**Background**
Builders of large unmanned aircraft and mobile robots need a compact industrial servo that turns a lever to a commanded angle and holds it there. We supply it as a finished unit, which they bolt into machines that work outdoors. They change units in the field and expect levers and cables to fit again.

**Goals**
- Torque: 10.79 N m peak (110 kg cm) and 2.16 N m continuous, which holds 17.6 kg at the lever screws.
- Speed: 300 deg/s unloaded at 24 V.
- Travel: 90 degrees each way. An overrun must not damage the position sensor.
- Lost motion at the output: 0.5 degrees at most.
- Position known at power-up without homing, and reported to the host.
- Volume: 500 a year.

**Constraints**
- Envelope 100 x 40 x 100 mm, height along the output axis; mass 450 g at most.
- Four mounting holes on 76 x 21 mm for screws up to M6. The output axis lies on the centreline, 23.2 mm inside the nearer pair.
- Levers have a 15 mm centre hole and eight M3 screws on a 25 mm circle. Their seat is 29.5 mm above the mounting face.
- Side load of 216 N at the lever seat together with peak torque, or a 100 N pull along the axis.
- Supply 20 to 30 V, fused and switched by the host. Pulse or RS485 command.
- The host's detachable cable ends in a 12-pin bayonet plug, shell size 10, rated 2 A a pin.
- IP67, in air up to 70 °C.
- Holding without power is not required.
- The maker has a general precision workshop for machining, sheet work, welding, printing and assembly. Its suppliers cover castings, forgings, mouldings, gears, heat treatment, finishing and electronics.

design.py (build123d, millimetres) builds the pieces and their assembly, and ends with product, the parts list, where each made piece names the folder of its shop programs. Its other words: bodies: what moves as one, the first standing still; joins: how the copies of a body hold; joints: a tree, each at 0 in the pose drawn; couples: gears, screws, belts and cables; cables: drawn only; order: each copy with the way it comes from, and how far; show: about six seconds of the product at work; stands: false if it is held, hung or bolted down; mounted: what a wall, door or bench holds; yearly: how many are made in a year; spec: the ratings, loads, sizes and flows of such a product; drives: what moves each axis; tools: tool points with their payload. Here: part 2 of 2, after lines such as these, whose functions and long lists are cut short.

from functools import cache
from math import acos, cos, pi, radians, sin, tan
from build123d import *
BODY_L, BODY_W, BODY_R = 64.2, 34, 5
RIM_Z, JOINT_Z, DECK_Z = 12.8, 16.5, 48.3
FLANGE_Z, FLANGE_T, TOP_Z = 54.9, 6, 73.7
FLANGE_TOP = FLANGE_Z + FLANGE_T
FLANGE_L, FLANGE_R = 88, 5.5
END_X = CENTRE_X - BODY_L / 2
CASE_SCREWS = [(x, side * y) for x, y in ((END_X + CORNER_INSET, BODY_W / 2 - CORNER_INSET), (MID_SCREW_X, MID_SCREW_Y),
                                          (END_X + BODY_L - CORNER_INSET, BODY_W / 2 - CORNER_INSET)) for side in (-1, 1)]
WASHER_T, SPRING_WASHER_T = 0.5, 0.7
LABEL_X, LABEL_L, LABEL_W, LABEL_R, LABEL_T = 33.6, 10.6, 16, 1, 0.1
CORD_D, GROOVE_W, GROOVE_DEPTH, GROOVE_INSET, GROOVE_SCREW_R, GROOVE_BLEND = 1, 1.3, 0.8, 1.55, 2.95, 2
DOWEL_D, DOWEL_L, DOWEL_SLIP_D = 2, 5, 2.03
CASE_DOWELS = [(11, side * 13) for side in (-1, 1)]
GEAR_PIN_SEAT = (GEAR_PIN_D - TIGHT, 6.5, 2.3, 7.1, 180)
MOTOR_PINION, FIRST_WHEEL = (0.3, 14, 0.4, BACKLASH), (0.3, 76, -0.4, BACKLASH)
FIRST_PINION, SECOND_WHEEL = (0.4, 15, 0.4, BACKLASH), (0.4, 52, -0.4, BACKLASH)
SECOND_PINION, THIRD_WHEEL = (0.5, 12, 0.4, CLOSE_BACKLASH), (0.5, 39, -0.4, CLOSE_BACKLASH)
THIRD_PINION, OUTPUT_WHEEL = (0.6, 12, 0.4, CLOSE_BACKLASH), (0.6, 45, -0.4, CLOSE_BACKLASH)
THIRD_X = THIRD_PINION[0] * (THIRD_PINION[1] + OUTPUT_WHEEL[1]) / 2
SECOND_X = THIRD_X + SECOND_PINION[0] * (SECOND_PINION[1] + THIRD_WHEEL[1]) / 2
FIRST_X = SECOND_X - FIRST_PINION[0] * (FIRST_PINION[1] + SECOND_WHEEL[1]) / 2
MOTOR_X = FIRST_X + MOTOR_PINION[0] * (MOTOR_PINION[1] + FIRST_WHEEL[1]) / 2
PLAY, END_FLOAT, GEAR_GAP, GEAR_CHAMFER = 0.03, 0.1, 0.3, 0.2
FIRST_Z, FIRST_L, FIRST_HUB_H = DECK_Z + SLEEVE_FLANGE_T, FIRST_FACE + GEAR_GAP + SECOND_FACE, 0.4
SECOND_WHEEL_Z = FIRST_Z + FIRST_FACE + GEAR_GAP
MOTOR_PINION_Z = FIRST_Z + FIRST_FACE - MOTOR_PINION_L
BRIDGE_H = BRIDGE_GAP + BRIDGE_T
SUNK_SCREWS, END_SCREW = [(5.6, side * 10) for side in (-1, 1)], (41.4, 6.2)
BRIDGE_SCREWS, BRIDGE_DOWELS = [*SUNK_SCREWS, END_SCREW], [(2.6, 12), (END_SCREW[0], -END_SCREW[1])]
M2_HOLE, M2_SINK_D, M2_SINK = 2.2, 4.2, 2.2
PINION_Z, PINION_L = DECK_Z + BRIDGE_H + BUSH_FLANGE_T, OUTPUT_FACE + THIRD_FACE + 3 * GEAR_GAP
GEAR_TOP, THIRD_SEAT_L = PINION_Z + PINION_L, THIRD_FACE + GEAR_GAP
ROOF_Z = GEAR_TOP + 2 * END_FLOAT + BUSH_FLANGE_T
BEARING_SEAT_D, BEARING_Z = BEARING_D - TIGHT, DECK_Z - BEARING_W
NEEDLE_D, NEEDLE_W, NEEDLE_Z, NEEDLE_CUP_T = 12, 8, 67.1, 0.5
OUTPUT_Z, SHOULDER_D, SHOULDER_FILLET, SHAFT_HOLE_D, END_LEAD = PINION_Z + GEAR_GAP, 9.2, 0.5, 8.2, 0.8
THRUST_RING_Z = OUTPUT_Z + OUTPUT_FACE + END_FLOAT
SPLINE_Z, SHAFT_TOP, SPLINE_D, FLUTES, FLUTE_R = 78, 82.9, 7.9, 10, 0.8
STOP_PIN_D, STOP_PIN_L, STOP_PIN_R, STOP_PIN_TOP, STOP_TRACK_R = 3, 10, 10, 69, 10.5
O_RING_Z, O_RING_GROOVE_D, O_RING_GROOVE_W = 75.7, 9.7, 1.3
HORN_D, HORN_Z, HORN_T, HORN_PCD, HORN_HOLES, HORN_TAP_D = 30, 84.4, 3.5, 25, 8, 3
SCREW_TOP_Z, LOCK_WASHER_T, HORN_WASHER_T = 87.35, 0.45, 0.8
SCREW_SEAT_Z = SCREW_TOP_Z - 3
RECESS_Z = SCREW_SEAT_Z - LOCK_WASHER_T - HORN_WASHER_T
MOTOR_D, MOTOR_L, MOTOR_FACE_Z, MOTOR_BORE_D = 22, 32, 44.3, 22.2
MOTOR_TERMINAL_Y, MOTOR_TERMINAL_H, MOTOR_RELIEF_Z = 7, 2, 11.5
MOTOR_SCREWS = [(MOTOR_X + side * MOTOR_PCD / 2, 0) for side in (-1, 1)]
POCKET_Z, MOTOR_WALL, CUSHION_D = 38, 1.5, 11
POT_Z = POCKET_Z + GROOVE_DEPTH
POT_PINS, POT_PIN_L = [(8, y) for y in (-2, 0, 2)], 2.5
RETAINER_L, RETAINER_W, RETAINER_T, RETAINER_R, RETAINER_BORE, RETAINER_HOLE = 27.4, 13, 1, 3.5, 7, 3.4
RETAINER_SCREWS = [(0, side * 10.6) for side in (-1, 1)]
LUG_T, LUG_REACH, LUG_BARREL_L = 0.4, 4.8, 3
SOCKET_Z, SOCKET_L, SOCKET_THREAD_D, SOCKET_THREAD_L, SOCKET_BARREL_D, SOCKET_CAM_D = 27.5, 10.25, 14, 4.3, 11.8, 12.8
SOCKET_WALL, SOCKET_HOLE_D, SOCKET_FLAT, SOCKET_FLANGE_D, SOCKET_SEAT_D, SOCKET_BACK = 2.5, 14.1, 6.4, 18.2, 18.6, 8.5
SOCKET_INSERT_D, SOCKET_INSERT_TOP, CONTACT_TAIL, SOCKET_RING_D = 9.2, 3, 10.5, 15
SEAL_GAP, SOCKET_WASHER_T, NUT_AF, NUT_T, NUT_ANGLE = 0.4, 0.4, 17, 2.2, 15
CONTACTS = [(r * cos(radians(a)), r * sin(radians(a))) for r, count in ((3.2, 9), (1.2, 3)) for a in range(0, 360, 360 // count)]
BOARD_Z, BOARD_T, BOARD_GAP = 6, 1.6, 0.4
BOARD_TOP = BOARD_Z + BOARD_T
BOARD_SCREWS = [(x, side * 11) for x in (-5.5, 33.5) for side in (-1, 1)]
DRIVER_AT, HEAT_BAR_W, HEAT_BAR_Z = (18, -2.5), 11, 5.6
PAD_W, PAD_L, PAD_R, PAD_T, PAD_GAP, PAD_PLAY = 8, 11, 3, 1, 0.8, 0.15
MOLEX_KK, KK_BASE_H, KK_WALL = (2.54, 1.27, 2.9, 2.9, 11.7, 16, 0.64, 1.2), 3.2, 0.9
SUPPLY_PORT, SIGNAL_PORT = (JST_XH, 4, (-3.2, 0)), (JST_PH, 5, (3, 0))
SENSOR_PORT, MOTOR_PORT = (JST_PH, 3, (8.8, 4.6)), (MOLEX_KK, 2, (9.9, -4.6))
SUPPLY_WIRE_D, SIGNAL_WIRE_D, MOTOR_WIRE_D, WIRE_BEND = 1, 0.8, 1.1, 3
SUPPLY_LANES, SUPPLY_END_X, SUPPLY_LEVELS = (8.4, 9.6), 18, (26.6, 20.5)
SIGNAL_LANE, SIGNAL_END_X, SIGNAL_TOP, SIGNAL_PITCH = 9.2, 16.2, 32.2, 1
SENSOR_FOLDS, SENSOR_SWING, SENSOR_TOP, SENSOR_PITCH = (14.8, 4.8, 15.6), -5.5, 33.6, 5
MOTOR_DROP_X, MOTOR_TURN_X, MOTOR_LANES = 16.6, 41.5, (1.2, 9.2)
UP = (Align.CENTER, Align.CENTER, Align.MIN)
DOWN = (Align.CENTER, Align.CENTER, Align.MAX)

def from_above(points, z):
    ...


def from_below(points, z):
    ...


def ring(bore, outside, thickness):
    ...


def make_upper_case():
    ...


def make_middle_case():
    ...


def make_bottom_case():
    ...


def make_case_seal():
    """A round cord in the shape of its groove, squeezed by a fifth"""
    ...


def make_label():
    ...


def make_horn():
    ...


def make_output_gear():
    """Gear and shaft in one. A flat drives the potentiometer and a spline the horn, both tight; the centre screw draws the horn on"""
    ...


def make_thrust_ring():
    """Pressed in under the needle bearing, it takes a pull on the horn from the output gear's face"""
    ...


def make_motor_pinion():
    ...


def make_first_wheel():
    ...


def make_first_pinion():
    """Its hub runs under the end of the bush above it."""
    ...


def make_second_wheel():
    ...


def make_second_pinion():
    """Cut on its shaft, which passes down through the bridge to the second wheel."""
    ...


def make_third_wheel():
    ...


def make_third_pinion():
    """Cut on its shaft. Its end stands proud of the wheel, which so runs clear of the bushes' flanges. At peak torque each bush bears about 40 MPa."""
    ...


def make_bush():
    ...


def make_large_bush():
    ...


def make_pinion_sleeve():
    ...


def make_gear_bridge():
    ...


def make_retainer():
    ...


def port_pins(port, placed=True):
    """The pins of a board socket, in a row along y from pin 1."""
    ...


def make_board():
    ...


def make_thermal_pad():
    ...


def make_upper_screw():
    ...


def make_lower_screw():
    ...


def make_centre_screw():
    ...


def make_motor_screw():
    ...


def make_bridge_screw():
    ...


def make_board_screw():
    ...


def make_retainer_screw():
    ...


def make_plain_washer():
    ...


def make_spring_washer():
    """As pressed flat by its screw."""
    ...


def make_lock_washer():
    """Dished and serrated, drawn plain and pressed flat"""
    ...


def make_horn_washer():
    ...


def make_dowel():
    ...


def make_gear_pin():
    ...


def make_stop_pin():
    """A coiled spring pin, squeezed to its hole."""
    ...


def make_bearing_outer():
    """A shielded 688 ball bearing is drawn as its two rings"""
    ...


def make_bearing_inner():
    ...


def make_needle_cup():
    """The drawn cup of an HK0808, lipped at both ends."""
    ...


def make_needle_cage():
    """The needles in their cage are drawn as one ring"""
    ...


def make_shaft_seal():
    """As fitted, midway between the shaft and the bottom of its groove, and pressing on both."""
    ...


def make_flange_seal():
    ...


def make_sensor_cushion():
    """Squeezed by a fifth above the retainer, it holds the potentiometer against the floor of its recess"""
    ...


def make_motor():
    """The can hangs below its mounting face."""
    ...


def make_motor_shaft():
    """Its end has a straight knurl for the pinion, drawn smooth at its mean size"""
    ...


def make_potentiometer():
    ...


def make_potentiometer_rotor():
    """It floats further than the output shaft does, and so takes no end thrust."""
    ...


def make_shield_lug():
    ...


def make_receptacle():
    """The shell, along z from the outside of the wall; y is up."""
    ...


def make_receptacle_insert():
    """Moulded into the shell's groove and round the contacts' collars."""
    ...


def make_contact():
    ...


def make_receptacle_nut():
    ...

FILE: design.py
def make_receptacle_washer():
    return ring(SOCKET_HOLE_D, 17, SOCKET_WASHER_T)


def make_receptacle_seal():
    return ring(SOCKET_THREAD_D, 17.4, 0.5)


def header(port):
    """A shrouded board socket; a window in its back wall keys the plug."""
    (pitch, past, behind, before, height, _, pin_d, _), count, _ = port
    length = pitch * (count - 1) + 2 * past
    with BuildPart() as part:
        with Locations(((before - behind) / 2, 0, 0)):
            Box(before + behind, length, height, align=UP)
        with Locations(((before - behind) / 2, 0, height)):
            Box(before + behind - 1, length - 1, height - 1.5, align=DOWN, mode=Mode.SUBTRACT)
        with Locations((-behind, 0, height)):
            Box(1, 1.2, height - 2.5, align=DOWN, mode=Mode.SUBTRACT)
        with Locations(*from_above(port_pins(port, False), -3.4)):
            Cylinder(pin_d / 2, 3.4 + height - 1, align=UP)
    return part.part


def plug(port):
    (pitch, past, behind, before, height, top, pin_d, _), count, _ = port
    length = pitch * (count - 1) + 2 * past
    with BuildPart() as part:
        with Locations(((before - behind) / 2, 0, 1.5)):
            Box(before + behind - 1, length - 1, top - 1.5, align=UP)
        with Locations(((before - behind) / 2, 0, top)):
            Box(before + behind - 1, length, 1, align=DOWN)
        with Locations((-behind + 0.5, 0, top)):
            Box(1, 1, top - 3, align=DOWN)
        with Locations(*from_above(port_pins(port, False), 1.5)):
            Cylinder(pin_d / 2, height - 2, align=UP, mode=Mode.SUBTRACT)
    return part.part


def make_supply_header():
    return header(SUPPLY_PORT)


def make_supply_plug():
    return plug(SUPPLY_PORT)


def make_signal_header():
    return header(SIGNAL_PORT)


def make_signal_plug():
    return plug(SIGNAL_PORT)


def make_sensor_header():
    return header(SENSOR_PORT)


def make_sensor_plug():
    return plug(SENSOR_PORT)


def make_motor_header():
    """An open header; the wall in front of its pins keys the plug and locks it by friction."""
    (pitch, past, behind, before, height, _, pin_d, _), count, _ = MOTOR_PORT
    length = pitch * (count - 1) + 2 * past
    with BuildPart() as part:
        Box(before + behind, length, KK_BASE_H, align=UP)
        with Locations((before - KK_WALL / 2, 0, 0)):
            Box(KK_WALL, pitch, height, align=UP)
        with Locations(*from_above(port_pins(MOTOR_PORT, False), -3.4)):
            Cylinder(pin_d / 2, 3.4 + height - 1, align=UP)
    return part.part


def make_motor_plug():
    (pitch, past, behind, before, height, top, pin_d, _), count, _ = MOTOR_PORT
    with BuildPart() as part:
        with Locations((-KK_WALL / 2, 0, KK_BASE_H)):
            Box(before + behind - KK_WALL, pitch * (count - 1) + 2 * past + 0.5, top - KK_BASE_H, align=UP)
        with Locations(*from_above(port_pins(MOTOR_PORT, False), KK_BASE_H)):
            Cylinder(pin_d / 2, height - KK_BASE_H, align=UP, mode=Mode.SUBTRACT)
    return part.part


# Places

def meshed(angle, driven, pinion, bearing):
    """The angle of a pinion whose axis lies toward bearing from a wheel that stands at angle."""
    return (bearing + 180 - (0.5 - (bearing - angle) * driven[1] / 360) * 360 / pinion[1]) % (360 / pinion[1])


THIRD_ANGLE = meshed(0, OUTPUT_WHEEL, THIRD_PINION, 0)
SECOND_ANGLE = meshed(THIRD_ANGLE, THIRD_WHEEL, SECOND_PINION, 0)
FIRST_ANGLE = meshed(SECOND_ANGLE, SECOND_WHEEL, FIRST_PINION, 180)
MOTOR_ANGLE = meshed(FIRST_ANGLE, FIRST_WHEEL, MOTOR_PINION, 0)
FLIP = Rot(180, 0, 0)
SOCKET = Location(Plane(origin=(END_X, 0, SOCKET_Z), x_dir=(0, -1, 0), z_dir=(-1, 0, 0)))
RETAINER_Z = POCKET_Z - RETAINER_T

if __name__ == "__main__":
    upper_screw, lower_screw, plain_washer, spring_washer = make_upper_screw(), make_lower_screw(), make_plain_washer(), make_spring_washer()
    motor_screw, bridge_screw, board_screw, retainer_screw = make_motor_screw(), make_bridge_screw(), make_board_screw(), make_retainer_screw()
    case_seal, dowel_pin, contact, bush, large_bush = make_case_seal(), make_dowel(), make_contact(), make_bush(), make_large_bush()
    upper_seats, lower_seats = from_above(CASE_SCREWS, FLANGE_TOP + WASHER_T), from_below(CASE_SCREWS, RIM_Z)
    bush_seats = [Pos(0, 0, DECK_Z + BRIDGE_H) * FLIP, Pos(0, 0, ROOF_Z)]
    assembly = Compound(children=[
        Pos(0, 0, JOINT_Z) * make_middle_case(),  # Middle case-1
        Pos(0, 0, DECK_Z) * make_upper_case(),  # Upper case-1
        Pos(0, 0, 0) * make_bottom_case(),  # Bottom case-1
        Pos(0, 0, DECK_Z - GROOVE_DEPTH / 2) * case_seal,  # Case seal-1
        Pos(0, 0, JOINT_Z + GROOVE_DEPTH / 2) * case_seal,  # Case seal-2
        *[Pos(x, y, z - DOWEL_L / 2) * dowel_pin for points, z in ((CASE_DOWELS + BRIDGE_DOWELS, DECK_Z), (CASE_DOWELS, JOINT_Z)) for x, y in points],  # Dowel
        *[place * plain_washer for place in from_above(CASE_SCREWS, FLANGE_TOP)],  # Plain washer
        *[place * spring_washer for place in upper_seats + lower_seats],  # Spring washer
        *[place * Pos(0, 0, SPRING_WASHER_T) * upper_screw for place in upper_seats],  # Upper screw
        *[place * Pos(0, 0, SPRING_WASHER_T) * lower_screw for place in lower_seats],  # Lower screw
        Pos(LABEL_X, 0, TOP_Z) * make_label(),  # Label-1
        Pos(0, 0, OUTPUT_Z) * make_output_gear(),  # Output gear-1
        Pos(-STOP_PIN_R, 0, STOP_PIN_TOP - STOP_PIN_L) * make_stop_pin(),  # Stop pin-1
        Pos(0, 0, BEARING_Z) * make_bearing_outer(),  # Bearing outer ring-1
        Pos(0, 0, BEARING_Z) * make_bearing_inner(),  # Bearing inner ring-1
        Pos(0, 0, NEEDLE_Z) * make_needle_cup(),  # Needle bearing cup-1
        Pos(0, 0, NEEDLE_Z) * make_needle_cage(),  # Needle bearing cage-1
        Pos(0, 0, THRUST_RING_Z) * make_thrust_ring(),  # Thrust ring-1
        Pos(0, 0, O_RING_Z + O_RING_GROOVE_W / 2) * make_shaft_seal(),  # Shaft seal-1
        Pos(0, 0, SPLINE_Z) * make_horn(),  # Horn-1
        Pos(0, 0, RECESS_Z) * make_horn_washer(),  # Horn washer-1
        Pos(0, 0, RECESS_Z + HORN_WASHER_T) * make_lock_washer(),  # Lock washer-1
        Pos(0, 0, SCREW_SEAT_Z) * make_centre_screw(),  # Centre screw-1
        Pos(FIRST_X, 0, DECK_Z - GEAR_PIN_SEAT[1]) * make_gear_pin(),  # Gear pin-1
        Pos(FIRST_X, 0, FIRST_Z) * make_pinion_sleeve(),  # Pinion sleeve-1
        Pos(FIRST_X, 0, FIRST_Z) * Rot(0, 0, FIRST_ANGLE) * make_first_pinion(),  # First pinion-1
        Pos(FIRST_X, 0, FIRST_Z) * Rot(0, 0, FIRST_ANGLE) * make_first_wheel(),  # First wheel-1
        Pos(SECOND_X, 0, PINION_Z) * Rot(0, 0, SECOND_ANGLE) * make_second_pinion(),  # Second pinion-1
        Pos(SECOND_X, 0, SECOND_WHEEL_Z) * Rot(0, 0, SECOND_ANGLE) * make_second_wheel(),  # Second wheel-1
        Pos(THIRD_X, 0, GEAR_TOP) * Rot(0, 0, THIRD_ANGLE) * FLIP * make_third_pinion(),  # Third pinion-1
        Pos(THIRD_X, 0, GEAR_TOP - GEAR_GAP) * Rot(0, 0, THIRD_ANGLE) * FLIP * make_third_wheel(),  # Third wheel-1
        Pos(0, 0, DECK_Z) * make_gear_bridge(),  # Gear bridge-1
        *[Pos(*at, DECK_Z + BRIDGE_H - (M2_SINK if at in SUNK_SCREWS else 0)) * bridge_screw for at in BRIDGE_SCREWS],  # Bridge screw
        *[Pos(SECOND_X, 0, 0) * place * bush for place in bush_seats],  # Bush
        *[Pos(THIRD_X, 0, 0) * place * large_bush for place in bush_seats],  # Large bush
        Pos(MOTOR_X, 0, MOTOR_FACE_Z) * make_motor(),  # Motor-1
        Pos(MOTOR_X, 0, MOTOR_FACE_Z) * make_motor_shaft(),  # Motor shaft-1
        Pos(MOTOR_X, 0, MOTOR_PINION_Z) * Rot(0, 0, MOTOR_ANGLE) * make_motor_pinion(),  # Motor pinion-1
        *[Pos(x, y, DECK_Z - M2_SINK) * motor_screw for x, y in MOTOR_SCREWS],  # Motor screw
        Pos(0, 0, POT_Z) * make_potentiometer(),  # Potentiometer-1
        Pos(0, 0, POT_Z) * make_potentiometer_rotor(),  # Potentiometer rotor-1
        Pos(0, 0, (POCKET_Z + POT_Z) / 2) * make_sensor_cushion(),  # Sensor cushion-1
        Pos(0, 0, RETAINER_Z) * make_retainer(),  # Retainer-1
        Pos(*RETAINER_SCREWS[1], RETAINER_Z - LUG_T) * make_shield_lug(),  # Shield lug-1
        *[Pos(x, y, RETAINER_Z - under) * FLIP * retainer_screw for (x, y), under in zip(RETAINER_SCREWS, (0, LUG_T))],  # Retainer screw
        SOCKET * make_receptacle(),  # Receptacle-1
        SOCKET * make_receptacle_insert(),  # Receptacle insert-1
        *[SOCKET * Pos(x, y) * contact for x, y in CONTACTS],  # Contact
        SOCKET * Pos(0, 0, -SOCKET_WALL - GROOVE_DEPTH / 2) * make_flange_seal(),  # Flange seal-1
        SOCKET * Pos(0, 0, (SEAL_GAP - 0.5) / 2) * make_receptacle_seal(),  # Receptacle seal-1
        SOCKET * Pos(0, 0, SEAL_GAP) * make_receptacle_washer(),  # Receptacle washer-1
        SOCKET * Pos(0, 0, SEAL_GAP + SOCKET_WASHER_T) * Rot(0, 0, NUT_ANGLE) * make_receptacle_nut(),  # Receptacle nut-1
        Pos(*DRIVER_AT, BOARD_Z - (PAD_GAP + PAD_T) / 2) * make_thermal_pad(),  # Thermal pad-1
        Pos(0, 0, BOARD_Z) * make_board(),  # Board-1
        *[Pos(x, y, BOARD_TOP) * board_screw for x, y in BOARD_SCREWS],  # Board screw
        Pos(*SUPPLY_PORT[2], BOARD_TOP) * make_supply_header(),  # Supply header-1
        Pos(*SUPPLY_PORT[2], BOARD_TOP) * make_supply_plug(),  # Supply plug-1
        Pos(*SIGNAL_PORT[2], BOARD_TOP) * make_signal_header(),  # Signal header-1
        Pos(*SIGNAL_PORT[2], BOARD_TOP) * make_signal_plug(),  # Signal plug-1
        Pos(*SENSOR_PORT[2], BOARD_TOP) * make_sensor_header(),  # Sensor header-1
        Pos(*SENSOR_PORT[2], BOARD_TOP) * make_sensor_plug(),  # Sensor plug-1
        Pos(*MOTOR_PORT[2], BOARD_TOP) * make_motor_header(),  # Motor header-1
        Pos(*MOTOR_PORT[2], BOARD_TOP) * make_motor_plug(),  # Motor plug-1
    ])


# Product

def copies(name, count, first=1):
    return [f"{name}-{k}" for k in range(first, first + count)]


def made(name, material, finish, **more):
    return {name: {"folder": name.lower().replace(" ", "_"), "material": material, "finish": finish, **more}}


def bought(name, what, material, finish, grams, **more):
    return {name: {"bought": what, "material": material, "finish": finish, "grams": grams, **more}}


def tapped(d, pitch, points, start, end):
    return [{"male": False, "d": d, "pitch": pitch, "from": [x, y, start], "to": [x, y, end]} for x, y in points]


def put(names, way, travel):
    return {"put": names if isinstance(names, list) else [names], "from": way, "travel": travel}


def group(name, first, *steps):
    return {"group": name, "steps": [{"put": first if isinstance(first, list) else [first]}, *steps]}


def gear_axis(name, x):
    return {"name": name, "type": "hinge", "on": "case", "moves": name, "at": [x, 0, DECK_Z], "axis": [0, 0, 1]}


def mesh(follows, drive, pinion, driven, between):
    return {"follows": follows, "drive": drive, "ratio": -driven[1] / pinion[1], "between": between}


def wire(d, colour, *corners):
    """Straight runs from corner to corner, each corner rounded to three diameters."""
    corners = [Vector(corner) for corner in corners]
    ways = [(b - a).normalized() for a, b in zip(corners, corners[1:])]
    points = [(corners[0], ways[0])]
    for corner, before, after in zip(corners[1:], ways, ways[1:]):
        run = WIRE_BEND * d * tan(radians(before.get_angle(after)) / 2)
        points += [(corner - before * run, before), (corner + after * run, after)]
    points.append((corners[-1], ways[-1]))
    return {"d": d, "finish": f"{colour} plastic", "through": [["case", list(at), list(way)] for at, way in points]}


def plug_ends(port):
    return [(x, y, BOARD_TOP + port[0][5]) for x, y in port_pins(port)]


def contact_end(k):
    return END_X + CONTACT_TAIL, -CONTACTS[k][0], SOCKET_Z + CONTACTS[k][1]


def supply_wire(colour, k, end, side, outer):
    """From a solder cup out to one side of the pocket, along its wall, and back underneath into the plug."""
    x, y, z = start = contact_end(k)
    lane, (high, low) = side * SUPPLY_LANES[outer], SUPPLY_LEVELS
    turn = x + (2.5 if outer else 4)
    return wire(SUPPLY_WIRE_D, colour, start, (turn, y, z), (turn + 2.5, lane, high), (SUPPLY_END_X, lane, high), (SUPPLY_END_X, lane, low),
                (turn + 5, lane, low), (*end[:2], low), end)


def signal_wire(colour, k, end, row):
    """From a solder cup once round the pocket, one above the other, and down into the plug."""
    x, y, z = start = contact_end(k)
    high, turn = SIGNAL_TOP - row * SIGNAL_PITCH, x + 2.5 + row
    return wire(SIGNAL_WIRE_D, colour, start, (turn, y, z), (turn + 2, -SIGNAL_LANE, high), (SIGNAL_END_X, -SIGNAL_LANE, high), (SIGNAL_END_X, SIGNAL_LANE, high),
                (end[0], SIGNAL_LANE, high), (*end[:2], high), end)


def shield_wire(k):
    x, y, z = start = contact_end(k)
    lug = (0, RETAINER_SCREWS[1][1] - LUG_REACH, RETAINER_Z - LUG_BARREL_L)
    return wire(SIGNAL_WIRE_D, "grey", start, (x + 2.5, y, z), (*lug[:2], z), lug)


def sensor_wire(colour, pin, end):
    """Down the middle of the pocket in three folds."""
    places = [pin, (SENSOR_FOLDS[0], pin[1] + SENSOR_SWING), *[(x, end[1]) for x in SENSOR_FOLDS[1:]], end[:2]]
    runs = [(*at, SENSOR_TOP - k * SENSOR_PITCH) for k in range(len(places) - 1) for at in places[k:k + 2]]
    return wire(SIGNAL_WIRE_D, colour, (*pin, POT_Z - POT_PIN_L), *runs, end)


def motor_wire(colour, end, side):
    """Up out of the plug, over and down beside the motor, along its underside, and back to a terminal."""
    x, y, z = end
    over, under = z + (WIRE_BEND + 0.1) * MOTOR_WIRE_D, MOTOR_FACE_Z - MOTOR_L - 1.2
    return wire(MOTOR_WIRE_D, colour, end, (x, y, over), (MOTOR_DROP_X, y, over), (MOTOR_DROP_X, y, under),
                *[(MOTOR_TURN_X, side * lane, under) for lane in MOTOR_LANES], (MOTOR_X + 0.2, side * MOTOR_TERMINAL_Y, under))


ABOVE, BELOW, OUTWARD = [0, 0, 1], [0, 0, -1], [-1, 0, 0]
ALUMINIUM, GEAR_STEEL, SILVER = "aluminium 6061-T6", "case-hardening steel 16MnCr5", "anodised aluminium"
MOTOR_UNIT = "coreless brushed DC motor 22 x 32, 24 V 16 W, 11500 rpm, 19.8 mNm/A, 4.4 ohm, 15 mNm rated, 108 mNm stall, knurled shaft end"
NEEDLE_UNIT = "drawn cup needle roller bearing HK0808, 8 x 12 x 8, static rating 2.6 kN"
POT_UNIT = "hollow-shaft conductive plastic potentiometer 5k, 240 deg, 13 x 3.3"
SOCKET_UNIT = "waterproof bayonet receptacle, shell size 10, 12 pins, 2 A a pin"
PORT_NAMES = {"Supply": "JST XH 4-way", "Signal": "JST PH 5-way", "Sensor": "JST PH 3-way", "Motor": "Molex KK 254 2-way 4 A"}

product = {
    "name": "Industrial high-torque servo, 24 V, 110 kg cm",
    "yearly": 500,
    "pieces": {
        **made("Upper case", ALUMINIUM, SILVER),
        **made("Middle case", ALUMINIUM, SILVER),
        **made("Bottom case", ALUMINIUM, SILVER),
        **made("Horn", "stainless steel 303", "stainless steel"),
        **made("Output gear", GEAR_STEEL, "nickel"),
        **made("Third pinion", GEAR_STEEL, "steel"),
        **made("Third wheel", GEAR_STEEL, "steel"),
        **made("Second pinion", GEAR_STEEL, "steel"),
        **made("Second wheel", GEAR_STEEL, "steel"),
        **made("First pinion", GEAR_STEEL, "steel"),
        **made("First wheel", "alloy steel 42CrMo4", "steel"),
        **made("Motor pinion", "alloy steel 42CrMo4", "steel"),
        **made("Bush", "phosphor bronze", "bronze"),
        **made("Large bush", "phosphor bronze", "bronze"),
        **made("Thrust ring", "phosphor bronze", "bronze"),
        **made("Pinion sleeve", "phosphor bronze", "bronze"),
        **made("Gear bridge", ALUMINIUM, "aluminium"),
        **made("Retainer", "stainless steel 304", "stainless steel"),
        **made("Case seal", "rubber NBR", "black rubber"),
        **made("Thermal pad", "silicone", "grey rubber"),
        **made("Label", "PET", "black plastic"),
        **made("Board", "FR4", "green plastic"),
        "Upper screw": {"bought": "ISO4762 M3x20", "finish": "stainless steel"},
        "Lower screw": {"bought": "ISO4762 M3x10", "finish": "stainless steel"},
        "Centre screw": {"bought": "ISO4762 M3x8", "finish": "zinc steel"},
        "Motor screw": {"bought": "ISO4762 M2x4"},
        "Bridge screw": {"bought": "ISO4762 M2x12"},
        "Board screw": {"bought": "ISO4762 M2x5"},
        "Retainer screw": {"bought": "ISO4762 M3x6"},
        "Dowel": {"bought": "ISO2338 2x5"},
        "Bearing outer ring": {"bought": "BEARING 688"},
        "Bearing inner ring": {"bought": "BEARING 688"},
        "Shaft seal": {"bought": "ORING 8x1", "material": "rubber NBR"},
        "Flange seal": {"bought": "ORING 15x1", "material": "rubber NBR"},
        "Sensor cushion": {"bought": "ORING 11x1", "material": "rubber NBR"},
        **bought("Needle bearing cup", NEEDLE_UNIT, "steel", "steel", 1.3),
        **bought("Needle bearing cage", NEEDLE_UNIT, "steel", "steel", 1.4),
        **bought("Gear pin", "hardened and ground dowel pin 2.5 m6 x 12 (ISO 8734)", "bearing steel 100Cr6", "steel", 0.46),
        **bought("Stop pin", "coiled spring pin 3 x 10 (ISO 8750)", "spring steel", "blackened steel", 0.35),
        **bought("Plain washer", "small plain washer M3, 3.2 x 6 x 0.5 (ISO 7092)", "stainless steel 304", "stainless steel", 0.08),
        **bought("Spring washer", "small split spring washer M3, 3.1 x 5.5 x 0.7", "stainless steel 304", "stainless steel", 0.09),
        **bought("Lock washer", "serrated lock washer M3, 3.2 x 5.5 x 0.45", "spring steel", "blackened steel", 0.06),
        **bought("Horn washer", "large plain washer M3, 3.2 x 9 x 0.8 (ISO 7093)", "stainless steel 304", "stainless steel", 0.35),
        **bought("Motor", MOTOR_UNIT, "steel", "nickel", 61, threads=tapped(2, 0.4, [(x - MOTOR_X, y) for x, y in MOTOR_SCREWS], 0, -3.5)),
        **bought("Motor shaft", MOTOR_UNIT, "steel", "steel", 0.9),
        **bought("Potentiometer", POT_UNIT, "PBT-GF30", "blue plastic", 0.8),
        **bought("Potentiometer rotor", POT_UNIT, "acetal (POM)", "white plastic", 0.2),
        **bought("Shield lug", "ring terminal M3, bent", "brass", "tin", 0.15),
        **bought("Receptacle", SOCKET_UNIT, "zinc", "nickel", 7,
                 threads=[{"male": True, "d": SOCKET_THREAD_D, "pitch": 0.75, "from": [0, 0, -SOCKET_WALL], "to": [0, 0, SOCKET_THREAD_L]}]),
        **bought("Receptacle insert", SOCKET_UNIT, "PPS-GF40", "black plastic", 1),
        **bought("Contact", SOCKET_UNIT, "brass", "gold", 0.08),
        **bought("Receptacle nut", "panel nut M14 x 0.75, 17 across flats", "brass", "nickel", 1.6, threads=tapped(SOCKET_THREAD_D, 0.75, [(0, 0)], 0, NUT_T)),
        **bought("Receptacle washer", "panel washer 14.1 x 17 x 0.4", "stainless steel 304", "nickel", 0.3),
        **bought("Receptacle seal", "flat sealing ring 14 x 17.4 x 0.5", "rubber NBR", "black rubber", 0.06),
        **{name: piece for use, series in PORT_NAMES.items() for kind, what in (("header", "board socket"), ("plug", "crimp plug"))
           for name, piece in bought(f"{use} {kind}", f"{series} {what}", "PA6", "white plastic", 0.3).items()},
    },
    "bodies": {
        "case": ["Middle case-1"],
        "output": ["Output gear-1", "Stop pin-1", "Horn-1", "Horn washer-1", "Lock washer-1", "Centre screw-1", "Potentiometer rotor-1",
                   "Bearing inner ring-1", "Needle bearing cage-1"],
        "third gear": ["Third pinion-1", "Third wheel-1"],
        "second gear": ["Second pinion-1", "Second wheel-1"],
        "first gear": ["First pinion-1", "First wheel-1", "Pinion sleeve-1"],
        "rotor": ["Motor shaft-1", "Motor pinion-1"],
    },
    "joins": [
        *[[f"{stage} wheel-1", f"{stage} pinion-1", "press"] for stage in ("First", "Second", "Third")],
        ["Pinion sleeve-1", "First pinion-1", "press"],
        ["Motor pinion-1", "Motor shaft-1", "press"],
        ["Potentiometer rotor-1", "Output gear-1", "press"],
        ["Horn-1", "Output gear-1", "press"],
        ["Stop pin-1", "Output gear-1", "press"],
        *[[name, "Middle case-1", "press"] for name in ("Bearing outer ring-1", "Gear pin-1", *copies("Dowel", 6))],
        *[[name, "Gear bridge-1", "press"] for name in ("Bush-1", "Large bush-1")],
        *[[name, "Upper case-1", "press"] for name in ("Bush-2", "Large bush-2", "Needle bearing cup-1", "Thrust ring-1")],
        ["Label-1", "Upper case-1", "glue"],
        *[[f"{use} header-1", "Board-1", "solder"] for use in PORT_NAMES],
        # The plugs are held by their contacts' grip and a friction lock, and pull off by hand
        *[[f"{use} plug-1", f"{use} header-1", "press"] for use in PORT_NAMES],
    ],
    "joints": [
        # The controller limits the travel; the stop pin meets the ends of its track at 99 degrees, inside the potentiometer's 120
        {"name": "output", "type": "hinge", "on": "case", "moves": "output", "at": [0, 0, HORN_Z], "axis": [0, 0, 1], "range": [-90, 90]},
        gear_axis("third gear", THIRD_X),
        gear_axis("second gear", SECOND_X),
        gear_axis("first gear", FIRST_X),
        gear_axis("rotor", MOTOR_X),
    ],
    "couples": [
        mesh("third gear", "output", THIRD_PINION, OUTPUT_WHEEL, ["Third pinion-1", "Output gear-1"]),
        mesh("second gear", "third gear", SECOND_PINION, THIRD_WHEEL, ["Second pinion-1", "Third wheel-1"]),
        mesh("first gear", "second gear", FIRST_PINION, SECOND_WHEEL, ["First pinion-1", "Second wheel-1"]),
        mesh("rotor", "first gear", MOTOR_PINION, FIRST_WHEEL, ["Motor pinion-1", "First wheel-1"]),
    ],
    # Meshes and plain bearings pass 72 %. Peak: 19.8 mN m an ampere x 3.3 A x 229 x 0.72 = 10.8 N m, of the 4.9 A that 24 V drives through winding and bridge
    # Rated: 13.1 of the motor's 15 mN m give 2.16 N m. Speed: 11,500 rpm / 229 = 301 degrees a second
    "drives": [{"joint": "output", "by": ["Motor-1", "Motor shaft-1"], "rated": 2.16, "peak": 10.79, "speed": 300, "brake": False}],
    # The rated torque, 22 kg cm, holds 17.6 kg at the horn's holes
    "tools": [{"on": "Horn-1", "at": [HORN_PCD / 2, 0, HORN_Z], "payload_kg": 17.6}],
    # 24 V rail (20 to 30 V, 3.3 A peak): from the host, which fuses it and cuts it to stop the servo, over two pairs of contacts and wires to the supply plug
    # 5 V rail (50 mA at rest): from the board's step-down converter, for the controller, its clock, the RS485 transceiver, the position buffer and the potentiometer
    # Motor: the board's MOSFET bridge, over the motor plug and two wires. The controller measures the current and holds its mean to 3.3 A; the bridge trips at 3.9
    # Overload: from that current and a thermistor under the motor the controller follows the winding's heat, and lowers the limit to the rated 0.75 A
    # Potentiometer: 5 V, wiper and ground over the sensor plug to the controller's analogue input
    # Command and feedback: buffered position, position return, RS485 A and B and pulse, from the receptacle to the signal plug
    # Shield: from its contact to the lug on the case. There is no brake, fan or stop button, and no wire crosses the joint
    # The leads are 53 to 86 long: they reach the bottom case when it lies open beside the middle case, and fold into the pocket as it shuts
    "cables": [
        *[supply_wire(*lead) for lead in zip(("red", "red", "black", "black"), (8, 7, 6, 5), plug_ends(SUPPLY_PORT), (-1, -1, 1, 1), (True, False, False, True))],
        *[signal_wire(*lead) for lead in zip(("brown", "yellow", "green", "blue", "white"), (2, 1, 10, 0, 9), plug_ends(SIGNAL_PORT), range(5))],
        shield_wire(3),
        *[sensor_wire(*lead) for lead in zip(("red", "white", "black"), POT_PINS, plug_ends(SENSOR_PORT))],
        *[motor_wire(*lead) for lead in zip(("red", "black"), plug_ends(MOTOR_PORT), (-1, 1))],
    ],
    # The motor, bridge, retainer and board screws go in with threadlocker, and the gears, the needle bearing and the shaft seal with grease
    "order": [
        {"put": ["Middle case-1"]},
        put(["Bearing outer ring-1", "Bearing inner ring-1"], ABOVE, 10),
        put(["Gear pin-1", *copies("Dowel", 4)], ABOVE, 10),
        put(copies("Dowel", 2, 5), BELOW, 10),
        group("motor", ["Motor-1", "Motor shaft-1"], put("Motor pinion-1", ABOVE, 10)),
        put("@motor", BELOW, 40),
        put(copies("Motor screw", 2), ABOVE, 10),
        group("first gear", "First pinion-1", put("First wheel-1", BELOW, 5), put("Pinion sleeve-1", BELOW, 10)),
        put("@first gear", ABOVE, 10),
        group("bridge", "Gear bridge-1", put(["Bush-1", "Large bush-1"], ABOVE, 5), put("Second pinion-1", ABOVE, 10), put("Second wheel-1", BELOW, 10)),
        put("@bridge", ABOVE, 15),
        put(copies("Bridge screw", 3), ABOVE, 30),
        group("output gear", "Output gear-1", put("Stop pin-1", ABOVE, 30)),
        put("@output gear", ABOVE, 40),
        group("third gear", "Third pinion-1", put("Third wheel-1", ABOVE, 10)),
        put("@third gear", ABOVE, 40),
        put("Case seal-1", ABOVE, 40),
        group("upper case", "Upper case-1", put("Shaft seal-1", BELOW, 30), put(["Needle bearing cup-1", "Needle bearing cage-1"], BELOW, 30),
              put("Thrust ring-1", BELOW, 30), put(["Bush-2", "Large bush-2"], BELOW, 30)),
        put("@upper case", ABOVE, 40),
        put(copies("Plain washer", 6), ABOVE, 25),
        put(copies("Spring washer", 6), ABOVE, 25),
        put(copies("Upper screw", 6), ABOVE, 45),
        # The potentiometer goes onto the shaft's flat in view, while the pocket is still empty
        put(["Potentiometer-1", "Potentiometer rotor-1"], BELOW, 30),
        put("Sensor cushion-1", BELOW, 25),
        put("Retainer-1", BELOW, 25),
        put("Retainer screw-1", BELOW, 30),
        group("receptacle", ["Receptacle-1", "Receptacle insert-1", *copies("Contact", len(CONTACTS))], put("Flange seal-1", OUTWARD, 15)),
        {"put": ["@receptacle"], "path": [[13.5, 0, 0], [0, 0, -25]]},
        put("Receptacle seal-1", OUTWARD, 15),
        put("Receptacle washer-1", OUTWARD, 15),
        put("Receptacle nut-1", OUTWARD, 15),
        put("Shield lug-1", BELOW, 25),
        put("Retainer screw-2", BELOW, 30),
        group("board", "Board-1", put([f"{use} header-1" for use in PORT_NAMES], ABOVE, 10)),
        # The bottom case lies open beside the middle case while the plugs, on their leads, go straight down into it
        group("bottom case", "Bottom case-1", put("Thermal pad-1", ABOVE, 15), put("@board", ABOVE, 15), put(copies("Board screw", 4), ABOVE, 20),
              put([f"{use} plug-1" for use in PORT_NAMES], ABOVE, 15)),
        put("Case seal-2", BELOW, 10),
        put("@bottom case", BELOW, 20),
        put(copies("Spring washer", 6, 7), BELOW, 15),
        put(copies("Lower screw", 6), BELOW, 25),
        put("Horn-1", ABOVE, 10),
        put("Horn washer-1", ABOVE, 10),
        put("Lock washer-1", ABOVE, 10),
        put("Centre screw-1", ABOVE, 15),
        put("Label-1", ABOVE, 15),
    ],
    "show": [
        {"move": {"output": 60}, "seconds": 0.8},
        {"move": {"output": -60}, "seconds": 1.2},
        {"move": {"output": 90}, "seconds": 1.4},
        {"move": {"output": -90}, "seconds": 1.6},
        {"move": {"output": 0}, "seconds": 1},
    ],
    "stands": False,
    "mounted": ["Upper case-1"],
    "spec": {
        "size": [FLANGE_L, BODY_W, SCREW_TOP_Z],
        "grams": 355,
        "volts": 24,
        "watts": 16,  # the motor at rated torque; 79 at the current limit
        "ip": 67,
        "loads": [{"joint": "output", "newton_metres": 10.79}, {"on": "Horn-1", "newtons": 216, "way": [0, 1, 0], "at": [0, 0, HORN_Z]}],
        "mates": [["Horn-1", "PCD 25"]],
    },
}
